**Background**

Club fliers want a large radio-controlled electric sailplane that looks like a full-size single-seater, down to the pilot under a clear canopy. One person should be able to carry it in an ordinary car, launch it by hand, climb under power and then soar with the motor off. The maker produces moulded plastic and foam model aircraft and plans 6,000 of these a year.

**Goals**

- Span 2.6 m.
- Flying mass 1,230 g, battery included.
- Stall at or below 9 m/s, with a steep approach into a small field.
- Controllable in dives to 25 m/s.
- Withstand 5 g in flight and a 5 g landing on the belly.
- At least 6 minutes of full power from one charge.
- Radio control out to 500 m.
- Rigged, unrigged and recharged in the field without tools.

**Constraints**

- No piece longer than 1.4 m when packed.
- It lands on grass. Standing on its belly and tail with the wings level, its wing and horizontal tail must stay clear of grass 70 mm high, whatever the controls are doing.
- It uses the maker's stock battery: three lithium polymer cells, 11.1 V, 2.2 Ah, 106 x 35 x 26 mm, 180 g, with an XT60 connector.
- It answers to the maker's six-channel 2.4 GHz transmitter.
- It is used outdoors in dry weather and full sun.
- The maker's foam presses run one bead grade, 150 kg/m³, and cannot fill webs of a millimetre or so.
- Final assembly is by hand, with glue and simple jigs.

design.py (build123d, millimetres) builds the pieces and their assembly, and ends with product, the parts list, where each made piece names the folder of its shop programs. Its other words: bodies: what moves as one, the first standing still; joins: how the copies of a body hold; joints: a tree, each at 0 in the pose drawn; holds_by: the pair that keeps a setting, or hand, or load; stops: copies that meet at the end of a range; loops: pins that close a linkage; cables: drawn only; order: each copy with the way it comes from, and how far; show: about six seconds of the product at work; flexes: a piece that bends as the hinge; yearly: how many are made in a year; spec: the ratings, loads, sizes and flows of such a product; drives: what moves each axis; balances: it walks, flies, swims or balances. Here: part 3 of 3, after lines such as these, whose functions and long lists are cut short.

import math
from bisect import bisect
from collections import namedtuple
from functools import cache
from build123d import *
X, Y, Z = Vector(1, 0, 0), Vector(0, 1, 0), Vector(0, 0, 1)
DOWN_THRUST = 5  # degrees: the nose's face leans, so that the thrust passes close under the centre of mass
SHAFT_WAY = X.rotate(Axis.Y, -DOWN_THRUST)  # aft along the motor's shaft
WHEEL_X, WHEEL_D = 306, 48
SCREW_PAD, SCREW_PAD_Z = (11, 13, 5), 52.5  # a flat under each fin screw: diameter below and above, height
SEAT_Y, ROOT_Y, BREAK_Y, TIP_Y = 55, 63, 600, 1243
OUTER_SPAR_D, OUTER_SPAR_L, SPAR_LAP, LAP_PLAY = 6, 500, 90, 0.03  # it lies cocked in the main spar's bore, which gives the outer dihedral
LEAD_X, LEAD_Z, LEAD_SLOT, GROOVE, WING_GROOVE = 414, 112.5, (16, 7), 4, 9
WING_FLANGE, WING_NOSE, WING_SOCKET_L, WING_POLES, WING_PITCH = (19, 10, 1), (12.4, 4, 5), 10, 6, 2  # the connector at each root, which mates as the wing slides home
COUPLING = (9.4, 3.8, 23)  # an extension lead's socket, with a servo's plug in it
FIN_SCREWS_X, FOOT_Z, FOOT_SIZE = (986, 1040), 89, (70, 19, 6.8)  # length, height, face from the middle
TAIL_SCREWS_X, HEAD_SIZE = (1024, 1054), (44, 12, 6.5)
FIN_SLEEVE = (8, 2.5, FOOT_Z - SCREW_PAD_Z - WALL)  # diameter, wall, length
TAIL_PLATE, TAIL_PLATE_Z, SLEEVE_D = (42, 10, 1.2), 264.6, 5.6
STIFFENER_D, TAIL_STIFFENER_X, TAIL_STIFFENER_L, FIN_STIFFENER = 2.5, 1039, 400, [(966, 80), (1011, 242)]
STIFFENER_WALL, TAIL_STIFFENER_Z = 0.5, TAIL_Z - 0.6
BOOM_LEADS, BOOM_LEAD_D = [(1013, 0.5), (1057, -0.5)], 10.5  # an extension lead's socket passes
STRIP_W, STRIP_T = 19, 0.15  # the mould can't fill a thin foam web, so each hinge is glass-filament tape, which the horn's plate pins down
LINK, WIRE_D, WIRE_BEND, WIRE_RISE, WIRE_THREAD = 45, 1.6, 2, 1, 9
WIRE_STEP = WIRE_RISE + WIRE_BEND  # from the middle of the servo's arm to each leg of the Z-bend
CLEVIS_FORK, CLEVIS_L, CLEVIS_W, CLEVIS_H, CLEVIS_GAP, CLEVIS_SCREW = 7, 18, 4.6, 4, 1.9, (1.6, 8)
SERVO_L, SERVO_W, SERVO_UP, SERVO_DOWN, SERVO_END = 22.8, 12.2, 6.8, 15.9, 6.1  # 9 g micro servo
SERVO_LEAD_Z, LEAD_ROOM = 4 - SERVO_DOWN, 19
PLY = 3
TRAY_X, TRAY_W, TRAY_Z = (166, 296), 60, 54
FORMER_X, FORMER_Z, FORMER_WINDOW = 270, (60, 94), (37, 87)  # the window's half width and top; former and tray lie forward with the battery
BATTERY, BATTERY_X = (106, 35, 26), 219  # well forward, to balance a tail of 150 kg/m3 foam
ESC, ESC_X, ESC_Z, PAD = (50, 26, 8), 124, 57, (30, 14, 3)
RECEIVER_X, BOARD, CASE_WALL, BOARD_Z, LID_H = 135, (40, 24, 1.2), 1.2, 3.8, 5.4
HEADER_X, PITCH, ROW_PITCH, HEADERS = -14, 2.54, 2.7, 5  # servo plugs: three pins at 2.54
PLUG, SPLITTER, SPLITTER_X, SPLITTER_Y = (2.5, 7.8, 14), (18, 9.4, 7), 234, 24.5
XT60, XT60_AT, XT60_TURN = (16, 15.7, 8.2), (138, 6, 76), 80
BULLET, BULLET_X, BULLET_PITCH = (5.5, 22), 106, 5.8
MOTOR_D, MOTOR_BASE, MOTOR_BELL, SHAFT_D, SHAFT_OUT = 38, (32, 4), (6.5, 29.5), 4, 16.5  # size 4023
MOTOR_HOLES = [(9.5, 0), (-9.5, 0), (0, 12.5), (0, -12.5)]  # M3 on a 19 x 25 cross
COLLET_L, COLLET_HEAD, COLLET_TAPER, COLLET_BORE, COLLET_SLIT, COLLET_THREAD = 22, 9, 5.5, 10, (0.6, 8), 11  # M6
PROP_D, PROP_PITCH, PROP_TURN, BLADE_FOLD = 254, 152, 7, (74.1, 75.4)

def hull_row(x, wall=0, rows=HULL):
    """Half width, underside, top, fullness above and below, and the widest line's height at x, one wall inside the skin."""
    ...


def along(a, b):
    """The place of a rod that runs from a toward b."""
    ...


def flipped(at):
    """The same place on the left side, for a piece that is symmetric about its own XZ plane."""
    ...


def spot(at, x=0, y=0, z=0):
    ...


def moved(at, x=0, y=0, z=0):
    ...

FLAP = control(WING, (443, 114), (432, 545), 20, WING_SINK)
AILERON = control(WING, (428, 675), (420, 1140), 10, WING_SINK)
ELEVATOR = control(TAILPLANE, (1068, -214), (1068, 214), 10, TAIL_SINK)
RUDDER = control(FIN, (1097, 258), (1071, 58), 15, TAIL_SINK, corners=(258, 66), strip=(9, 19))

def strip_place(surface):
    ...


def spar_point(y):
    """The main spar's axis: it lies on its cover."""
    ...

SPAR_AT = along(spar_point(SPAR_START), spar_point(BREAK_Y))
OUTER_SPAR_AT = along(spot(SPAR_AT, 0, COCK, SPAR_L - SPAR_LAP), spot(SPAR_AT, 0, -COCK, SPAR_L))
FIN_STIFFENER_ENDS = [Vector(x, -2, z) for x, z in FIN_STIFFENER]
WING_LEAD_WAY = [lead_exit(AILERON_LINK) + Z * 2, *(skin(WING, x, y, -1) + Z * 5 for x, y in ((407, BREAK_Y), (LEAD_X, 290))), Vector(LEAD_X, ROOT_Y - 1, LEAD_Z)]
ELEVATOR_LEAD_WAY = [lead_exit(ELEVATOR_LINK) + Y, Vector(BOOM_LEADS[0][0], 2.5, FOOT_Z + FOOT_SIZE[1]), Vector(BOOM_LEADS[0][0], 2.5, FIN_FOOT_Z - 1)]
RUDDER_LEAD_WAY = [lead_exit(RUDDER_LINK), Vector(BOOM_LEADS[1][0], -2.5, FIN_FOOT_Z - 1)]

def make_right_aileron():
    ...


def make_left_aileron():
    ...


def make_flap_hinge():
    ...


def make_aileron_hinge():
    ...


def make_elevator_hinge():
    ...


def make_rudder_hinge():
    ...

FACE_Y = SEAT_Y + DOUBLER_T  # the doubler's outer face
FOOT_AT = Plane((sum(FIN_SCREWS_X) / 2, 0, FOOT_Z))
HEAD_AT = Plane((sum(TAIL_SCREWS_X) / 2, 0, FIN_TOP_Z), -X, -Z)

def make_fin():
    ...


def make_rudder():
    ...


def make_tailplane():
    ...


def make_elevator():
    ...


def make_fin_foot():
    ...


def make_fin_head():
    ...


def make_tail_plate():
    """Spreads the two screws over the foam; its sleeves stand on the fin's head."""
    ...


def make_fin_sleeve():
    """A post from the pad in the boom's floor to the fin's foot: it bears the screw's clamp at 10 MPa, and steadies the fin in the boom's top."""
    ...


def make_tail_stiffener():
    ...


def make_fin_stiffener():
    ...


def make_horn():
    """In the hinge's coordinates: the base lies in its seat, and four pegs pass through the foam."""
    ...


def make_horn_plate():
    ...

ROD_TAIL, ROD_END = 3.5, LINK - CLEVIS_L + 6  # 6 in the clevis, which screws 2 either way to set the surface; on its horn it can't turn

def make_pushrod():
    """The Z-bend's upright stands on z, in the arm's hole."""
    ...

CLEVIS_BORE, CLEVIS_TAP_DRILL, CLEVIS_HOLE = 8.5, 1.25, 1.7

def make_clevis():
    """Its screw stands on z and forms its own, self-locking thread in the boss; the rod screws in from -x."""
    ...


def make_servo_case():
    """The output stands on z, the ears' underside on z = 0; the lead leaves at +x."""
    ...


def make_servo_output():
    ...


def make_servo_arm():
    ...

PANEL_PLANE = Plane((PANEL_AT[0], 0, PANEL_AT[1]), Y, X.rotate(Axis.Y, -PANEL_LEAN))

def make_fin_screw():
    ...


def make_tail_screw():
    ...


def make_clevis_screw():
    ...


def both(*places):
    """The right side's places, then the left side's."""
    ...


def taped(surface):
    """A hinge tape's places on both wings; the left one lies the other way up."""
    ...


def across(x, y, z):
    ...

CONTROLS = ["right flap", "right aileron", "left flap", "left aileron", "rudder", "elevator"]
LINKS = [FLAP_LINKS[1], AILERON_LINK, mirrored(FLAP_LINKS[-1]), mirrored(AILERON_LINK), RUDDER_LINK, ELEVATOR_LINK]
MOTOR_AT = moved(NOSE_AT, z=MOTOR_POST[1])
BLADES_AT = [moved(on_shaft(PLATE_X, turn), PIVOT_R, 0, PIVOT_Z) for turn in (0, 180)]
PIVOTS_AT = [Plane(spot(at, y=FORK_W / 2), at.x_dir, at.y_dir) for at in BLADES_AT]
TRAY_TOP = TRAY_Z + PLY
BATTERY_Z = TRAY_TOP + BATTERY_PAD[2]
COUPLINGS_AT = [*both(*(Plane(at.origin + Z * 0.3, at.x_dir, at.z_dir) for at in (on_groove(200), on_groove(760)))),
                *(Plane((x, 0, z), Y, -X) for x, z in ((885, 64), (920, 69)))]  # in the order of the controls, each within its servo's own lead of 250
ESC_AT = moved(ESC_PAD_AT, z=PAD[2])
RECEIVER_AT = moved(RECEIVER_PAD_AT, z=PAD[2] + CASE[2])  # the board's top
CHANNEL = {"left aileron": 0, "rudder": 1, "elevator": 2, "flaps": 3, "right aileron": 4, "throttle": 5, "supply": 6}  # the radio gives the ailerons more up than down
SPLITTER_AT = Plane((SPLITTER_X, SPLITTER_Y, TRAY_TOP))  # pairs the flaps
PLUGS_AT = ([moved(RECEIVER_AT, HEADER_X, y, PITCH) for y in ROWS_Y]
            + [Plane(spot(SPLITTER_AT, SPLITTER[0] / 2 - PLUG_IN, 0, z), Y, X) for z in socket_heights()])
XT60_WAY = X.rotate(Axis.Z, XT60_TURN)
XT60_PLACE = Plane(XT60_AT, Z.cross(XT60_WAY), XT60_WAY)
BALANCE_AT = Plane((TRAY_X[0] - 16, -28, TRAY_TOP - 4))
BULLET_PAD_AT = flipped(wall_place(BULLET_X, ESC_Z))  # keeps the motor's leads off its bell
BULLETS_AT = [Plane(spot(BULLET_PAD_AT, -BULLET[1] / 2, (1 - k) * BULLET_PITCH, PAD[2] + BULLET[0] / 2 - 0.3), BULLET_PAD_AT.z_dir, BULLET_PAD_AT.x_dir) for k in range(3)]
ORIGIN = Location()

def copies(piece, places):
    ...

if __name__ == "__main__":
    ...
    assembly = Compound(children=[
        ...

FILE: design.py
        AILERON.at.location * make_right_aileron(),  # Right aileron-1
        flipped(AILERON.at).location * make_left_aileron(),  # Left aileron-1
        *copies(make_flap_hinge(), taped(FLAP)),  # Flap hinge
        *copies(make_aileron_hinge(), taped(AILERON)),  # Aileron hinge
        ORIGIN * make_fin(),  # Fin-1
        RUDDER.at.location * make_rudder(),  # Rudder-1
        strip_place(RUDDER).location * make_rudder_hinge(),  # Rudder hinge-1
        along(*FIN_STIFFENER_ENDS).location * make_fin_stiffener(),  # Fin stiffener-1
        FOOT_AT.location * make_fin_foot(),  # Fin foot-1
        HEAD_AT.location * make_fin_head(),  # Fin head-1
        *copies(make_fin_sleeve(), [Plane((x, 0, FOOT_Z - FIN_SLEEVE[2])) for x in FIN_SCREWS_X]),  # Fin sleeve
        *copies(make_fin_screw(), [Plane((x, 0, SCREW_PAD_Z), X, -Z) for x in FIN_SCREWS_X]),  # Fin screw
        ORIGIN * make_tailplane(),  # Tailplane-1
        ELEVATOR.at.location * make_elevator(),  # Elevator-1
        strip_place(ELEVATOR).location * make_elevator_hinge(),  # Elevator hinge-1
        across(TAIL_STIFFENER_X, -TAIL_STIFFENER_L / 2, TAIL_STIFFENER_Z).location * make_tail_stiffener(),  # Tail stiffener-1
        Location((sum(TAIL_SCREWS_X) / 2, 0, TAIL_PLATE_Z)) * make_tail_plate(),  # Tail plate-1
        *copies(make_tail_screw(), [Plane((x, 0, TAIL_PLATE_Z + TAIL_PLATE[2])) for x in TAIL_SCREWS_X]),  # Tail screw
        *copies(make_servo_case(), [link.servo for link in LINKS]),  # Servo case
        *copies(make_servo_output(), [link.arm for link in LINKS]),  # Servo output
        *copies(make_servo_arm(), [link.arm for link in LINKS]),  # Servo arm
        *copies(make_pushrod(), [link.rod for link in LINKS]),  # Pushrod
        *copies(make_clevis(), [link.clevis for link in LINKS]),  # Clevis
        *copies(make_clevis_screw(), [moved(link.clevis, z=CLEVIS_H / 2) for link in LINKS]),  # Clevis screw
        *copies(make_horn(), [link.horn for link in LINKS]),  # Horn
        *copies(make_horn_plate(), [link.horn for link in LINKS]),  # Horn plate
    ])


# ---------------------------------------------------------------- product
def xyz(v):
    return [round(c, 4) for c in Vector(v)]


def made(name, material, finish, **more):
    return name, {"folder": name.lower().replace(" ", "_"), "material": material, "finish": finish, **more}


def unit(name, material, finish, grams, **more):
    return {"bought": name, "material": material, "finish": finish, "grams": grams, **more}


def thread(male, d, pitch, start, end):
    return {"male": male, "d": d, "pitch": pitch, "from": xyz(start), "to": xyz(end)}


def put(names, way=None, travel=None, **more):
    step = {"put": [names] if isinstance(names, str) else list(names), **more}
    return step if way is None else {**step, "from": xyz(way), "travel": travel}


def by_path(names, *moves, **more):
    return put(names, path=[xyz(move) for move in moves], **more)


def numbered(name, count):
    return [f"{name}-{k + 1}" for k in range(count)]


WHITE, RED, BLACK = "#f2f2ee plastic", "#d0181c plastic", "black plastic"
MOTOR = "brushless outrunner motor 4023, 850 KV, 11.1 V, 30 A peak, shaft 4"
SERVO = "hobby servo micro 9 g, plastic gears, potentiometer, 0.15 N m, with a lead of 250"
CONTROLLER = "brushless speed controller 30 A, 11.1 V, arming only at closed throttle, with brake, low-voltage cut-off and 5 V 5 A switching regulator on two plugs"
WING_CONNECTOR = "blind-mating wing connector, 6 poles at 2 mm, 3 A a pole, keyed, with servo leads"
SURFACES = ["Right flap-1", "Right aileron-1", "Left flap-1", "Left aileron-1", "Rudder-1", "Elevator-1"]
PANELS = ["Right wing-1", "Right wing-1", "Left wing-1", "Left wing-1", "Fin-1", "Tailplane-1"]
HINGES = ["Flap hinge-1", "Aileron hinge-1", "Flap hinge-2", "Aileron hinge-2", "Rudder hinge-1", "Elevator hinge-1"]
RODS = numbered("Pushrod", 6)
CANOPY_SPRINGS = [*numbered("Canopy clip", 4), "Canopy catch-1"]
PIN_HEADERS = [*numbered("Pin header", HEADERS), "Twin header-1"]
THROWS = [[0, 35], [-20, 12], [0, 35], [-20, 12], [-25, 25], [-15, 15]]  # trailing edge down, or to the left, is positive
SERVO_STALL, SERVO_SPEED, LEVERAGE = 0.15, 500, (1.2, 1.7)  # the least and the most that arm and horn gear down over a throw


def servo_parts(k):
    return [f"Servo {part}-{k + 1}" for part in ("case", "output", "arm")]


def rod_steps(k):
    return [put(RODS[k], in_place="threaded"), put(f"Clevis-{k + 1}", LINKS[k].clevis.x_dir, 12)]


def servo_steps(k):
    return [{"group": f"{CONTROLS[k]} servo", "steps": [put(servo_parts(k)), *rod_steps(k)]}, put(f"@{CONTROLS[k]} servo", LINKS[k].out, 25)]


def surface_steps(k):
    horn, n = LINKS[k].horn, k + 1
    return [{"group": CONTROLS[k], "steps": [put(SURFACES[k]), put(f"Horn-{n}", -horn.z_dir, 15)]},
            put(f"@{CONTROLS[k]}", horn.x_dir, 50), put(HINGES[k], horn.z_dir, 8), put(f"Horn plate-{n}", horn.z_dir, 8)]


def clevis_step(k):
    return put(f"Clevis screw-{k + 1}", LINKS[k].clevis.z_dir, 10)


def wing_steps(side, n, way):
    """The cover goes on over the servos' leads, and before the rods, which cross it."""
    spar, outer = (both(at)[n - 1].z_dir for at in (SPAR_AT, OUTER_SPAR_AT))
    controls = (2 * n - 2, 2 * n - 1)
    return {"group": f"{side} wing", "steps": [
        {"group": f"{side} spar", "steps": [put(f"Main spar-{n}"), put(f"Joiner block-{n}", -spar, 130), put(f"Outer spar-{n}", outer, SPAR_LAP + 5)]},
        put(f"{side} wing-1"), put(f"@{side} spar", -Z, 25), put([f"Spar cover-{n}", f"Wing latch-{n}"], -Z, 25),
        by_path(f"{side} root rib-1", -spar * 5, Y * -way * 20), put(f"Wing plug-{n}", Y * -way, 12), put(f"{side} winglet-1", Y * way, 20),
        *(step for k in controls for step in (put(servo_parts(k), LINKS[k].out, 25), put(f"Extension lead-{k + 1}", -Z, 20))), put(f"{side} wing cover-1", -Z, 25),
        *(step for k in controls for step in (*rod_steps(k), *surface_steps(k), clevis_step(k)))]}


def wing_joins(side, n):
    """Block and root rib are both glued round the main spar, which so carries the joiner's offset in torsion: 1.1 N m at 5 g, 0.3 and 1 MPa in the glue."""
    return ([[f"{piece}-{n}", f"{side} wing-1", "glue"] for piece in ("Joiner block", "Main spar", "Outer spar", "Spar cover", "Wing latch")]
            + [[f"{side} {piece}-1", f"{side} wing-1", "glue"] for piece in ("root rib", "winglet", "wing cover")]
            + [[piece, f"Main spar-{n}", "glue"] for piece in (f"Joiner block-{n}", f"{side} root rib-1", f"Outer spar-{n}")]
            + [[piece, f"Wing seat doubler-{n}", "glue"] for piece in ("Fuselage-1", "Rear joiner-1", f"Wing socket-{n}")]
            + [[f"Wing plug-{n}", f"{side} root rib-1", "glue"], [f"Wing latch-{n}", f"Wing seat doubler-{n}", "snap"]])


def cable(d, finish, *points):
    """Each point is a place and the way that the cable runs there."""
    return {"d": d, "finish": finish, "through": [["airframe", xyz(p), xyz(Vector(way).normalized())] for p, way in points]}


LEAD_D, LEAD_CORES = 1.1, ("black plastic", "red plastic", "white plastic")  # a flat servo lead: ground, 5 V, pulse


def ribbon(side, *points, spread=None):
    """Three wires that start side by side and keep their order along the way; spread sets them apart at the end."""
    points, offsets = [(Vector(p), Vector(way).normalized()) for p, way in points], []
    for _, way in points:
        side = (side - way * side.dot(way)).normalized()
        offsets.append(side * LEAD_D)
    offsets[-1] = spread or offsets[-1]
    return [cable(LEAD_D, finish, *((p + offset * (k - 1), way) for (p, way), offset in zip(points, offsets))) for k, finish in enumerate(LEAD_CORES)]


def lead(side, plug, *points):
    """A ribbon that ends in a plug."""
    return ribbon(side, *points, (spot(plug, z=PLUG[2]), -plug.z_dir), spread=plug.x_dir * PITCH)


def at_coupling(k, end):
    return spot(COUPLINGS_AT[k], z=end * COUPLING[2] / 2), COUPLINGS_AT[k].z_dir


def from_servo(link):
    return spot(link.servo, SERVO_END, 0, SERVO_LEAD_Z), link.servo.x_dir


def in_groove(way, *stations):
    """Places and headings along a groove; a station counts its straights, 1.5 being the middle of the second."""
    return [(way[int(s)] + (way[int(s) + 1] - way[int(s)]) * (s % 1), way[int(s) + 1] - way[int(s)]) for s in stations]


def to_receiver(channel_name, y, z):
    """Along the battery's side, and down into the channel's plug."""
    plug = PLUGS_AT[CHANNEL[channel_name]]
    return [((FORMER_X - 10, y, z), -X), ((TRAY_X[0], y, z), -X), (spot(plug, 14, 0, PLUG[2] + 10), -X)]


def wing_lead(k, plug, *cabin):
    """From the servo to its extension lead, on to the wing's plug, and from the socket through the cabin."""
    way, flap = (1 if k < 2 else -1), k % 2 == 0
    shift = -1.5 if flap else 1.5
    side = lambda p, dx=0: Vector(p.X + dx, way * p.Y, p.Z)
    laid = lambda *stations, lift=0: [(side(p, shift) + Z * lift, side(heading)) for p, heading in in_groove(WING_LEAD_WAY, *stations)]
    before = laid(*{0: [2.3], 2: [2.04, 2.27]}.get(k, [0.02]))
    after = laid(2.6) if flap else [*laid(0.95, 1.05, 1.95, 2.05, 2.25), *laid(2.4, lift=4.2), *laid(2.52)]
    root = lambda y: (Vector(LEAD_X + shift, way * y, LEAD_Z), Y * -way)
    return [*ribbon(LINKS[k].servo.y_dir, from_servo(LINKS[k]), *before, at_coupling(k, -1)), *ribbon(Z, at_coupling(k, 1), *after, root(ROOT_Y)),
            *lead(Z, PLUGS_AT[plug], root(FACE_Y - WING_SOCKET_L), ((LEAD_X - 28, way * (22 if flap else 16), 96 - 3 * k), (-1, -way * 0.5, -0.6)), *cabin)]


def flap_lead(k, plug):
    return wing_lead(k, plug, (spot(PLUGS_AT[plug], z=TRAY_X[1] - SPLITTER_X) + Z * 3, -X))


def aileron_lead(k, y):
    return wing_lead(k, CHANNEL[CONTROLS[k]], *to_receiver(CONTROLS[k], y, TRAY_TOP + 13))


def tail_lead(k, groove, hole, y):
    """Down the fin, beside the sleeves to its extension lead, and on through the boom."""
    boom = [((x, y * share, hull_row(x)[5] + drop), -X) for x, share, drop in ((800, 0.7, -4), (600, 0.7, -10), (450, 1.7, -14))]
    beside = [((x, y, hull_row(x)[5]), -X) for x in FIN_SCREWS_X[::-1] if x < hole[0]]
    return [*ribbon(Y, from_servo(LINKS[k]), *groove, *beside, at_coupling(k, -1)),
            *lead(Y, PLUGS_AT[CHANNEL[CONTROLS[k]]], at_coupling(k, 1), *boom, *to_receiver(CONTROLS[k], -SPLITTER_Y + y / 3, TRAY_TOP + 7))]


def supply_lead(name, across_esc):
    plug = PLUGS_AT[CHANNEL[name]]
    return lead(ESC_AT.z_dir, plug, (spot(ESC_AT, ESC[0] / 2, across_esc, ESC[2] / 2), ESC_AT.x_dir), (spot(ESC_AT, ESC[0] / 2 + 7, across_esc, ESC[2] + 4), -Y), (spot(plug, 14, 8, PLUG[2] + 10), -X))


def y_lead():
    start = spot(SPLITTER_AT, -SPLITTER[0] / 2, 0, SPLITTER[2] / 2)
    return lead(Y, PLUGS_AT[CHANNEL["flaps"]], (start, -X), *to_receiver("flaps", start.Y, start.Z + 4)[1:])


BATTERY_LEAD_D, MOTOR_LEAD_D = 3.5, 3  # silicone wire, 14 and 16 AWG


def battery_leads(k, finish):
    s, high = 1 - 2 * k, XT60_AT[2]
    front, esc = BATTERY_X - BATTERY[0] / 2, spot(ESC_AT, ESC[0] / 2, 5 * s, ESC[2] / 2)
    return [cable(BATTERY_LEAD_D, finish, ((front, -10 - 3.6 * s, high), -X), ((front - 19, -18 - 3.6 * s, high), -X), (spot(XT60_PLACE, 3.6 * s, 0, -XT60[0] / 2), XT60_WAY)),
            cable(BATTERY_LEAD_D, finish, (spot(XT60_PLACE, 3.6 * s, 0, XT60[0]), XT60_WAY), ((front - 12, 34 + 2 * s, high + 1 + 2 * s), X), (Vector(esc.X + 19, 37, high - 7 + 3 * s), -Z), (esc, -ESC_AT.x_dir))]


def motor_leads(k, finish):
    bullet, s = BULLETS_AT[k], k - 1
    aft, radial = SHAFT_WAY, Z.rotate(Axis.X, 22 - 12 * s).rotate(Axis.Y, -DOWN_THRUST)
    base = MOTOR_AT.origin + aft * MOTOR_BASE[1] / 2
    return [cable(MOTOR_LEAD_D, finish, (base + radial * MOTOR_BASE[0] / 2, radial + aft * 0.3), (base + aft * 5 + radial * 22, aft + radial * 0.5), (base + aft * 15 + radial * 25, aft),
                  (base + aft * 31 + radial * 23 - Y * 7, (1, -0.5, -0.6)), (bullet.origin, bullet.z_dir)),
            cable(MOTOR_LEAD_D, finish, (spot(bullet, z=BULLET[1]), bullet.z_dir), ((127, -22, 50 + 4 * k), Y), ((108, -13, 46 + 4 * k), (-1, 0.3, 0)),
                  ((88, 8, 48 + 6 * k), Y), (spot(ESC_AT, -ESC[0] / 2, 6 * s, ESC[2] / 2), ESC_AT.x_dir))]


product = {
    "name": "Radio-controlled electric sailplane, 2.6 m span",
    "yearly": 6000,
    "balances": True,  # it flies; on the ground it leans on a wing tip

    "pieces": {
        **dict([  # the white ABS is a UV-stable grade. All foam is moulded at 150 kg/m3, and mass, balance and strength hold for that alone; the lighter EPO is not to be had
            made("Fuselage", "ABS", WHITE), made("Canopy", "PET", "clear"), made("Cockpit tub", "ABS", BLACK), made("Instrument panel", "ABS", "#3a3a3c plastic"),
            made("Pilot body", "ABS", "#a81c28 plastic"), made("Pilot head", "ABS", "#7a5540 plastic"), made("Canopy clip", "ABS", BLACK, flexible=True), made("Canopy catch", "ABS", BLACK, flexible=True),
            *(made(name, "plywood", "plywood") for name in ("Former", "Rail", "Tray foot", "Tray")), made("Wing seat doubler", "ABS", WHITE),
            made("Wheel hub", "PA6", WHITE), made("Tyre", "foam", "black rubber"), made("Tape pad", "foam", "#d8d8d8 plastic"),
            made("Firewall", "PA6-GF30", "#b4b6ba plastic"), made("Backplate", "PA6-GF30", BLACK), made("Propeller blade", "PA6-GF30", BLACK), made("Spinner", "ABS", "#c8141a plastic"),
            made("Collet", "aluminium 6061-T6", "aluminium", threads=[thread(True, 6, 1, (0, 0, COLLET_L - COLLET_THREAD), (0, 0, COLLET_L))]), made("Drive cone", "aluminium 6061-T6", "aluminium"),
            made("Receiver base", "ABS", BLACK), made("Receiver lid", "ABS", BLACK), made("Receiver board", "FR4", "green"),
            made("Joiner", "aluminium 7075-T6", "aluminium"), made("Rear joiner", "aluminium 7075-T6", "aluminium"),
            *(made(f"{side} {name}", material, finish) for side in ("Right", "Left")
              for name, material, finish in (("wing", "foam", WHITE), ("wing cover", "foam", WHITE), ("winglet", "foam", RED), ("flap", "foam", WHITE), ("aileron", "foam", WHITE), ("root rib", "ABS", WHITE))),
            made("Spar cover", "foam", WHITE), made("Joiner block", "ABS", WHITE), made("Wing latch", "ABS", WHITE, flexible=True),
            made("Fin", "foam", WHITE), made("Rudder", "foam", RED), made("Tailplane", "foam", WHITE), made("Elevator", "foam", WHITE),
            made("Fin foot", "ABS", "#dcdcda plastic"), made("Fin head", "ABS", "#dcdcda plastic"), made("Tail plate", "ABS", WHITE), made("Fin sleeve", "ABS", WHITE),
            made("Horn", "ABS", WHITE), made("Horn plate", "ABS", WHITE),
            made("Clevis", "PA6", WHITE, threads=[thread(False, WIRE_D, 0.35, (-CLEVIS_L, 0, 0), (CLEVIS_BORE - CLEVIS_L, 0, 0))]),
            made("Pushrod", "stainless steel 304", "stainless steel", threads=[thread(True, WIRE_D, 0.35, (ROD_END - WIRE_THREAD, 0, WIRE_STEP), (ROD_END, 0, WIRE_STEP))])]),
        "Main spar": unit("pultruded carbon-fibre tube 10 x 8 x 540", "carbon fibre", BLACK, 23.7),
        "Outer spar": unit("pultruded carbon-fibre tube 6 x 4 x 500", "carbon fibre", BLACK, 12.2),
        **{f"{name} hinge": unit(f"hinge tape {STRIP_W} x {surface.strip[1]}, crossed glass filaments on polyester film, with acrylic adhesive for polyolefin foam", "polyester film", WHITE,
                                 round(STRIP_W * surface.strip[1] * 150e-6, 1), flexible=True)  # 150 g/m2
           for name, surface in (("Flap", FLAP), ("Aileron", AILERON), ("Rudder", RUDDER), ("Elevator", ELEVATOR))},
        "Tail stiffener": unit("pultruded carbon-fibre tube 2.5 x 1.5 x 400", "carbon fibre", BLACK, 1.95),
        "Fin stiffener": unit("pultruded carbon-fibre tube 2.5 x 1.5 x 168", "carbon fibre", BLACK, 0.8),
        "Motor base": unit(MOTOR, "aluminium", "black anodised", 9, threads=[thread(False, 3, 0.5, (u, v, 0), (u, v, MOTOR_BASE[1])) for u, v in MOTOR_HOLES]),
        "Motor windings": unit(MOTOR, "copper on silicon steel", "copper", 36),
        "Motor bell": unit(MOTOR, "aluminium and steel", "grey anodised", 33),
        "Motor bearing": unit(MOTOR, "bearing steel", "steel", 1),
        "Servo case": unit(SERVO, "pa6, glass-filled", BLACK, 8.3),
        "Servo output": unit(SERVO, "pom", WHITE, 0.3),
        "Servo arm": unit(SERVO, "pom", WHITE, 0.4),
        "Speed controller": unit(CONTROLLER, "circuit board in a PVC sleeve", "#2a6fb8 plastic", 33),
        "Controller heat sink": unit(CONTROLLER, "aluminium", "aluminium", 2),
        "Battery": unit("lithium polymer battery 3S 11.1 V 2.2 Ah 25C with balance lead", "lithium polymer cells in a PVC sleeve", "#1850b8 plastic", 180),
        "Battery strap": unit("hook-and-loop strap 14 x 170", "fabric", "black fabric", 1.2),
        "Battery pad": unit("hook-and-loop pad 70 x 20, both halves self-adhesive", "fabric", "black fabric", 1.2),
        "XT60 socket": unit("XT60 socket, 60 A", "pa6 and brass", "#e8c030 plastic", 3.4),
        "XT60 plug": unit("XT60 plug, 60 A", "pa6 and brass", "#e8c030 plastic", 3.4),
        "Balance plug": unit("JST XH plug, 4 poles", "pa6", WHITE, 0.4),
        "Bullet connector": unit("bullet connector 3.5, mated pair in shrink sleeve, 40 A", "brass", BLACK, 1.5),
        "Pin header": unit("pin header 1x3, 2.54 mm pitch, straight", "pbt and brass", BLACK, 0.18),
        "Twin header": unit("pin header 2x3, 2.54 mm pitch, straight, 3 A a pin", "pbt and brass", BLACK, 0.36),
        "Aerial": unit("wire aerial, 2.4 GHz, quarter wave", "tinned copper", "grey plastic", 0.1),
        "Servo plug": unit("servo plug, 3 poles, 2.54 mm pitch, 3 A", "pbt and brass", BLACK, 0.4),
        "Y-lead socket": unit("servo Y-lead, twin socket, 3 A", "pbt and brass", BLACK, 1.5),
        "Extension lead": unit("servo extension lead, 3 poles, 3 A, its socket mated with the servo's plug", "pbt and brass", BLACK, 1),  # 130 long for a flap, 700 for an aileron, 850 in the boom
        "Wing socket": unit(f"{WING_CONNECTOR}: socket", "pbt and brass", BLACK, 1.2),
        "Wing plug": unit(f"{WING_CONNECTOR}: plug", "pbt and brass", BLACK, 1.2),
        "Motor screw": {"bought": "ISO7380 M3x8"},  # with a nylon locking patch
        "Propeller nut": {"bought": "ISO4032 M6"},  # 1.5 N m, with medium threadlocker; the propeller turns anticlockwise seen from ahead, so the blades' drag tightens it
        "Axle screw": {"bought": "ISO7045 M3x35"}, "Axle nut": {"bought": "ISO10511 M3"},
        "Blade screw": {"bought": "ISO7380 M3x18"}, "Blade nut": {"bought": "ISO10511 M3"}, "Tray screw": {"bought": "ISO7045 M2x10"}, "Tray nut": {"bought": "ISO4032 M2"},
        "Spinner screw": {"bought": "TAPPING 2.2x9.5"}, "Fin screw": {"bought": "TAPPING 2.9x45"}, "Tail screw": {"bought": "TAPPING 2.9x16"},
        "Propeller washer": {"bought": "ISO7089 M6"}, "Clevis screw": {"bought": "TAPPING 1.6x8"}},
    "bodies": {
        "airframe": ["Fuselage-1"],
        "propeller": ["Motor bell-1", "Collet-1", "Drive cone-1", "Backplate-1", "Propeller washer-1", "Propeller nut-1", "Spinner-1",
                      *numbered("Spinner screw", 2), *numbered("Blade screw", 2), *numbered("Blade nut", 2)],
        **{f"blade {n}": [f"Propeller blade-{n}"] for n in (1, 2)},
        "wheel": ["Wheel hub-1", "Tyre-1"],
        **{body: held for k, name in enumerate(CONTROLS) for body, held in (
            (name, [SURFACES[k], f"Horn-{k + 1}", f"Horn plate-{k + 1}"]), (f"{name} servo", [f"Servo output-{k + 1}", f"Servo arm-{k + 1}"]),
            (f"{name} rod", [RODS[k], f"Clevis-{k + 1}", f"Clevis screw-{k + 1}"]))}},
    "joins": [
        *wing_joins("Right", 1), *wing_joins("Left", 2),
        *([piece, "Fuselage-1", "glue"] for piece in ("Firewall-1", "Fin-1", "Former-1", "Rail-1", "Rail-2", "Tray foot-1", *numbered("Tape pad", 3))),
        *([piece, "Tray-1", "glue"] for piece in ("Rail-1", "Rail-2", "Y-lead socket-1", "Battery pad-1")), *([bullet, "Tape pad-3", "glue"] for bullet in numbered("Bullet connector", 3)),
        ["Tyre-1", "Wheel hub-1", "glue"], ["Collet-1", "Motor bell-1", "clamp"],  # the nut draws the slit collet into its cone; no screw crosses the slits
        ["Speed controller-1", "Tape pad-1", "glue"], ["Receiver base-1", "Tape pad-2", "glue"], ["Receiver lid-1", "Receiver base-1", "glue"],
        *([header, "Receiver board-1", "solder"] for header in [*PIN_HEADERS, "Aerial-1"]),
        *([f"Servo plug-{k + 1}", PIN_HEADERS[min(k, HEADERS)], "press"] for k in CHANNEL.values()),  # these plugs and the XT60 hold by their sprung contacts, and pull off by hand
        *([f"Servo plug-{len(CHANNEL) + k + 1}", "Y-lead socket-1", "press"] for k in range(2)),
        ["XT60 plug-1", "XT60 socket-1", "press"],  # the pair hangs on its four stiff leads
        ["Battery strap-1", "Tray-1", "tie"], ["Battery strap-1", "Battery-1", "tie"], ["Battery pad-1", "Battery-1", "glue"],  # strap and pad part by their hooks and loops
        *([piece, "Cockpit tub-1", "glue"] for piece in ("Canopy-1", "Instrument panel-1", "Pilot body-1", *CANOPY_SPRINGS)),
        ["Pilot head-1", "Pilot body-1", "glue"], *([clip, "Fuselage-1", "snap"] for clip in CANOPY_SPRINGS),
        *([piece, "Fin-1", "glue"] for piece in ("Fin stiffener-1", "Fin foot-1", "Fin head-1")), *([piece, "Tailplane-1", "glue"] for piece in ("Tail stiffener-1", "Tail plate-1")),
        *(join for k in range(6) for join in (
            [f"Servo case-{k + 1}", PANELS[min(k, 4)], "glue"], [HINGES[k], PANELS[k], "glue"], [HINGES[k], SURFACES[k], "glue"],
            [f"Horn-{k + 1}", SURFACES[k], "glue"], [f"Horn plate-{k + 1}", f"Horn-{k + 1}", "glue"]))],
    "joints": [
        {"name": "propeller", "type": "hinge", "on": "airframe", "moves": "propeller", "at": xyz(MOTOR_AT.origin), "axis": xyz(-SHAFT_WAY)},
        *({"name": f"blade {k + 1} fold", "type": "hinge", "on": "propeller", "moves": f"blade {k + 1}", "at": xyz(at.origin), "axis": xyz(at.y_dir), "range": [0, BLADE_FOLD[k]], "holds_by": "load"}
          for k, at in enumerate(BLADES_AT)),  # spin holds a blade open; stopped, the air folds it until it lies on the nose
        {"name": "wheel", "type": "hinge", "on": "airframe", "moves": "wheel", "at": [WHEEL_X, 0, WHEEL_D / 2], "axis": xyz(Y)},
        *(joint for k, (name, link) in enumerate(zip(CONTROLS, LINKS)) for joint in (
            {"name": name, "type": "hinge", "on": "airframe", "moves": name, "at": xyz(link.horn.origin - link.horn.z_dir * STRIP_T / 2), "axis": xyz(link.horn.y_dir), "range": THROWS[k], "flexes": HINGES[k]},
            {"name": f"{name} servo", "type": "hinge", "on": "airframe", "moves": f"{name} servo", "at": xyz(link.servo.origin), "axis": xyz(link.servo.z_dir)},
            {"name": f"{name} rod", "type": "hinge" if k < 5 else "ball", "on": name, "moves": f"{name} rod", "at": xyz(link.clevis.origin), "axis": xyz(link.clevis.z_dir)}))],  # the elevator's rod has no balls, but rocks 1.5 degrees in the play of its two eyes
    "stops": [{"joint": f"blade {n} fold", "at": at, "between": [f"Propeller blade-{n}", other]} for n in (1, 2) for at, other in ((0, "Backplate-1"), (BLADE_FOLD[n - 1], "Fuselage-1"))],
    "loops": [{"between": [f"{name} rod", f"{name} servo"], "at": xyz(link.rod.origin), "axis": xyz(link.rod.z_dir), **({"type": "ball"} if name == "elevator" else {})} for name, link in zip(CONTROLS, LINKS)],
    "drives": [
        {"joint": "propeller", "by": ["Motor windings-1", "Motor bell-1"], "rated": 0.2, "peak": 0.33, "speed": 9400 * 6},
        *({"joint": name, "by": [f"Servo case-{k + 1}", f"Servo output-{k + 1}"], "rated": round(SERVO_STALL * LEVERAGE[0] / 3, 3), "peak": round(SERVO_STALL * LEVERAGE[0], 2), "speed": round(SERVO_SPEED / LEVERAGE[1], -1)}
          for k, name in enumerate(CONTROLS))],
    # Supply: the battery gives 11.1 V at up to 30 A through the XT60 pair, which is the isolator, to the speed controller; three 16 AWG leads with bullets feed the motor (16 A at full throttle).
    # The controller's regulator gives 5 V at 5 A to the receiver's headers, through two plugs of 3 A each; the receiver's own regulator gives 3.3 V at 50 mA to its radio and controller.
    # Each servo (0.25 A working, 0.7 A stalled, so 4.25 A with all six and the radio; driver and potentiometer inside) takes 5 V and its pulse from a header by an extension lead:
    # rudder and elevator through the boom, ailerons and flaps through the connector at their wing's root, each aileron from its own channel and the flaps from a Y-lead.
    # As is usual on such models, there is no stop button, fuse or protection chip: the controller cuts the motor at low throttle, on loss of signal and at 3.1 V a cell, and the pack is charged outside.
    # The receiver's program holds the throttle closed while the flaps are more than half down, and lets go only with the flaps up and the stick closed.
    "cables": [
        *battery_leads(0, "red rubber"), *battery_leads(1, "black rubber"),
        cable(1.4, "yellow plastic", ((BATTERY_X - BATTERY[0] / 2, -15.5, BATTERY_Z + 4), -X), (spot(BALANCE_AT, 4), -X)),
        *(wire for k, finish in enumerate(("red rubber", "black rubber", "blue rubber")) for wire in motor_leads(k, finish)),
        *supply_lead("throttle", 0), *supply_lead("supply", 2)[:2],  # the second has no pulse wire
        *y_lead(), *flap_lead(0, len(CHANNEL)), *flap_lead(2, len(CHANNEL) + 1), *aileron_lead(1, SPLITTER_Y), *aileron_lead(3, -SPLITTER_Y),
        *tail_lead(4, [(p, -Z) for p in RUDDER_LEAD_WAY], BOOM_LEADS[1], -6.5),
        *tail_lead(5, [(p + Y / 2, heading) for p, heading in in_groove(ELEVATOR_LEAD_WAY, 0, 0.98, 1.98)], BOOM_LEADS[0], 6.5)],
    "order": [
        put("Fuselage-1"),
        put(["Joiner-1", "Rear joiner-1"], Y, 240),
        *(put(f"{piece}-{n}", Y * way, travel) for n, way in ((1, 1), (2, -1)) for piece, travel in (("Wing seat doubler", 125), ("Wing socket", 15))),
        *(by_path(f"Extension lead-{k + 1}", X * (RECEIVER_X + 60 - COUPLINGS_AT[k].origin.X), Z * 100) for k in (5, 4)),  # each is drawn out at the tail to take its servo's plug
        {"group": "crate", "steps": [put(numbered("Rail", 2)), put("Tray foot-1", Z, 45), put("Tray-1", Z, 10), put(numbered("Tray nut", 2), X, 8), put(numbered("Tray screw", 2), Z, 14), put("Battery pad-1", Z, 8)]},
        by_path("@crate", Z * 16, X * -49, Z * 120),
        by_path("Former-1", X * -75, Z * 110, turn={"at": [FORMER_X + PLY / 2, 0, FORMER_Z[0]], "axis": xyz(Z), "angle": 90}), put("Y-lead socket-1", Z, 80),
        {"group": "wheel", "steps": [put("Wheel hub-1"), put("Tyre-1", Y, 20)]},
        put("@wheel", -Z, 50), put("Axle screw-1", -Y, 40), put("Axle nut-1", Y, 10),
        put("Firewall-1", -SHAFT_WAY, 20), by_path(["Motor base-1", "Motor windings-1", "Motor bell-1", *numbered("Motor bearing", 2)], SHAFT_WAY * 80, Z * 90),
        put(numbered("Motor screw", 4), -SHAFT_WAY, 20),
        by_path("Tape pad-1", ESC_AT.z_dir * 25, Z * 90), by_path(["Speed controller-1", "Controller heat sink-1"], ESC_AT.z_dir * 25, Z * 90),
        by_path("Tape pad-3", BULLET_PAD_AT.z_dir * 20, X * 20, Z * 90), by_path(numbered("Bullet connector", 3), BULLET_PAD_AT.z_dir * 15, X * 20, Z * 90),
        {"group": "receiver", "steps": [put("Receiver board-1"), *(put(header, RECEIVER_AT.z_dir, 14) for header in PIN_HEADERS),
                                        put("Aerial-1", RECEIVER_AT.z_dir, 5), put("Receiver base-1", -RECEIVER_AT.z_dir, 10), put("Receiver lid-1", RECEIVER_AT.z_dir, 35)]},
        put("Tape pad-2", Z, 130), put("@receiver", Z, 130),
        {"group": "tailplane", "steps": [put("Tailplane-1"), put("Tail stiffener-1", -Z, 10), *surface_steps(5), put("Tail plate-1", Z, 12)]},
        {"group": "fin", "steps": [put("Fin-1"), put("Fin stiffener-1", -Y, 20), put("Fin head-1", Y, 20), *servo_steps(4), *surface_steps(4), clevis_step(4), *servo_steps(5),
                                   put("Fin foot-1", Y, 20)]},  # its notch closes over the elevator's lead, whose plug can't pass behind it
        put(numbered("Fin sleeve", 2), Z, 25), put("@fin", Z, 30), put(numbered("Fin screw", 2), -Z, 55),
        put("@tailplane", Z, 30), put(numbered("Tail screw", 2), Z, 20), clevis_step(5),
        wing_steps("Right", 1, 1), put("@Right wing", Y, 135), wing_steps("Left", 2, -1), put("@Left wing", -Y, 135),
        *(by_path(f"Servo plug-{k + 1}", RECEIVER_AT.z_dir * 10, Z * 110) for k in CHANNEL.values()),
        by_path(numbered("Servo plug", len(PLUGS_AT))[len(CHANNEL):], X * 10, Z * 80),
        put("Collet-1", -SHAFT_WAY, 15), put("Drive cone-1", -SHAFT_WAY, 25),
        {"group": "propeller", "steps": [put("Backplate-1"), put(numbered("Propeller blade", 2), -SHAFT_WAY, 15),
                                         *(step for k, at in enumerate(PIVOTS_AT) for step in (put(f"Blade screw-{k + 1}", at.z_dir, 20), put(f"Blade nut-{k + 1}", -at.z_dir, 6)))]},
        put("@propeller", -SHAFT_WAY, 25), put("Propeller washer-1", -SHAFT_WAY, 15), put("Propeller nut-1", -SHAFT_WAY, 15),
        put("Spinner-1", -SHAFT_WAY, 30), put(numbered("Spinner screw", 2), -SHAFT_WAY, 25),
        by_path("Battery-1", X * -9, Z * 100, turn={"at": [BATTERY_X + BATTERY[0] / 2, 0, BATTERY_Z], "axis": xyz(Y), "angle": 9}),
        put("Battery strap-1", in_place="wound"), put("Balance plug-1", Z, 100),  # the strap is threaded through the crate on the bench, and closed here
        put("XT60 socket-1", Z, 90), by_path("XT60 plug-1", XT60_WAY * 10, Z * 90),
        {"group": "canopy", "steps": [put("Cockpit tub-1"), put("Instrument panel-1", PANEL_PLANE.z_dir, 10), put("Pilot body-1", Z, 50), put("Pilot head-1", Z, 30),
                                      put(CANOPY_SPRINGS, -Z, 20), put("Canopy-1", Z, 80)]},
        put("@canopy", Z, 80)],
    "show": [
        {"move": {"propeller": 1440}, "seconds": 1.5, "steady": True},
        {"move": {"right aileron": -20, "left aileron": 12, "rudder": -25, "elevator": -15}, "seconds": 0.8},
        {"move": {"right aileron": 12, "left aileron": -20, "rudder": 25, "elevator": 15}, "seconds": 1},
        {"move": {"right aileron": 0, "left aileron": 0, "rudder": 0, "elevator": 0, "blade 1 fold": BLADE_FOLD[0], "blade 2 fold": BLADE_FOLD[1]}, "seconds": 0.9},
        {"move": {"right flap": 35, "left flap": 35, "wheel": 360}, "seconds": 1},
        {"move": {"right flap": 0, "left flap": 0, "blade 1 fold": 0, "blade 2 fold": 0}, "seconds": 0.8}],
    "spec": {"size": [1132, 2600, None], "grams": 1050 + 180, "volts": 11.1,
             "loads": [{"on": "Propeller blade-1", "newtons": 330, "way": xyz(BLADES_AT[0].x_dir), "at": xyz(spot(BLADES_AT[0], 38))},  # its pull at 9,400 rpm
                       {"on": "Tyre-1", "newtons": 68, "way": xyz(Z), "at": [WHEEL_X, 0, 0]},  # a landing at 5 g
                       {"on": "Right wing-1", "newtons": 20, "way": xyz(Z), "at": xyz(spar_point(550))},  # lift less the panel's weight, at 5 g
                       {"on": "Left wing-1", "newtons": 9, "way": xyz(Z), "at": xyz(spot(flipped(OUTER_SPAR_AT), z=390))}]},  # the outer panel's share of it
}
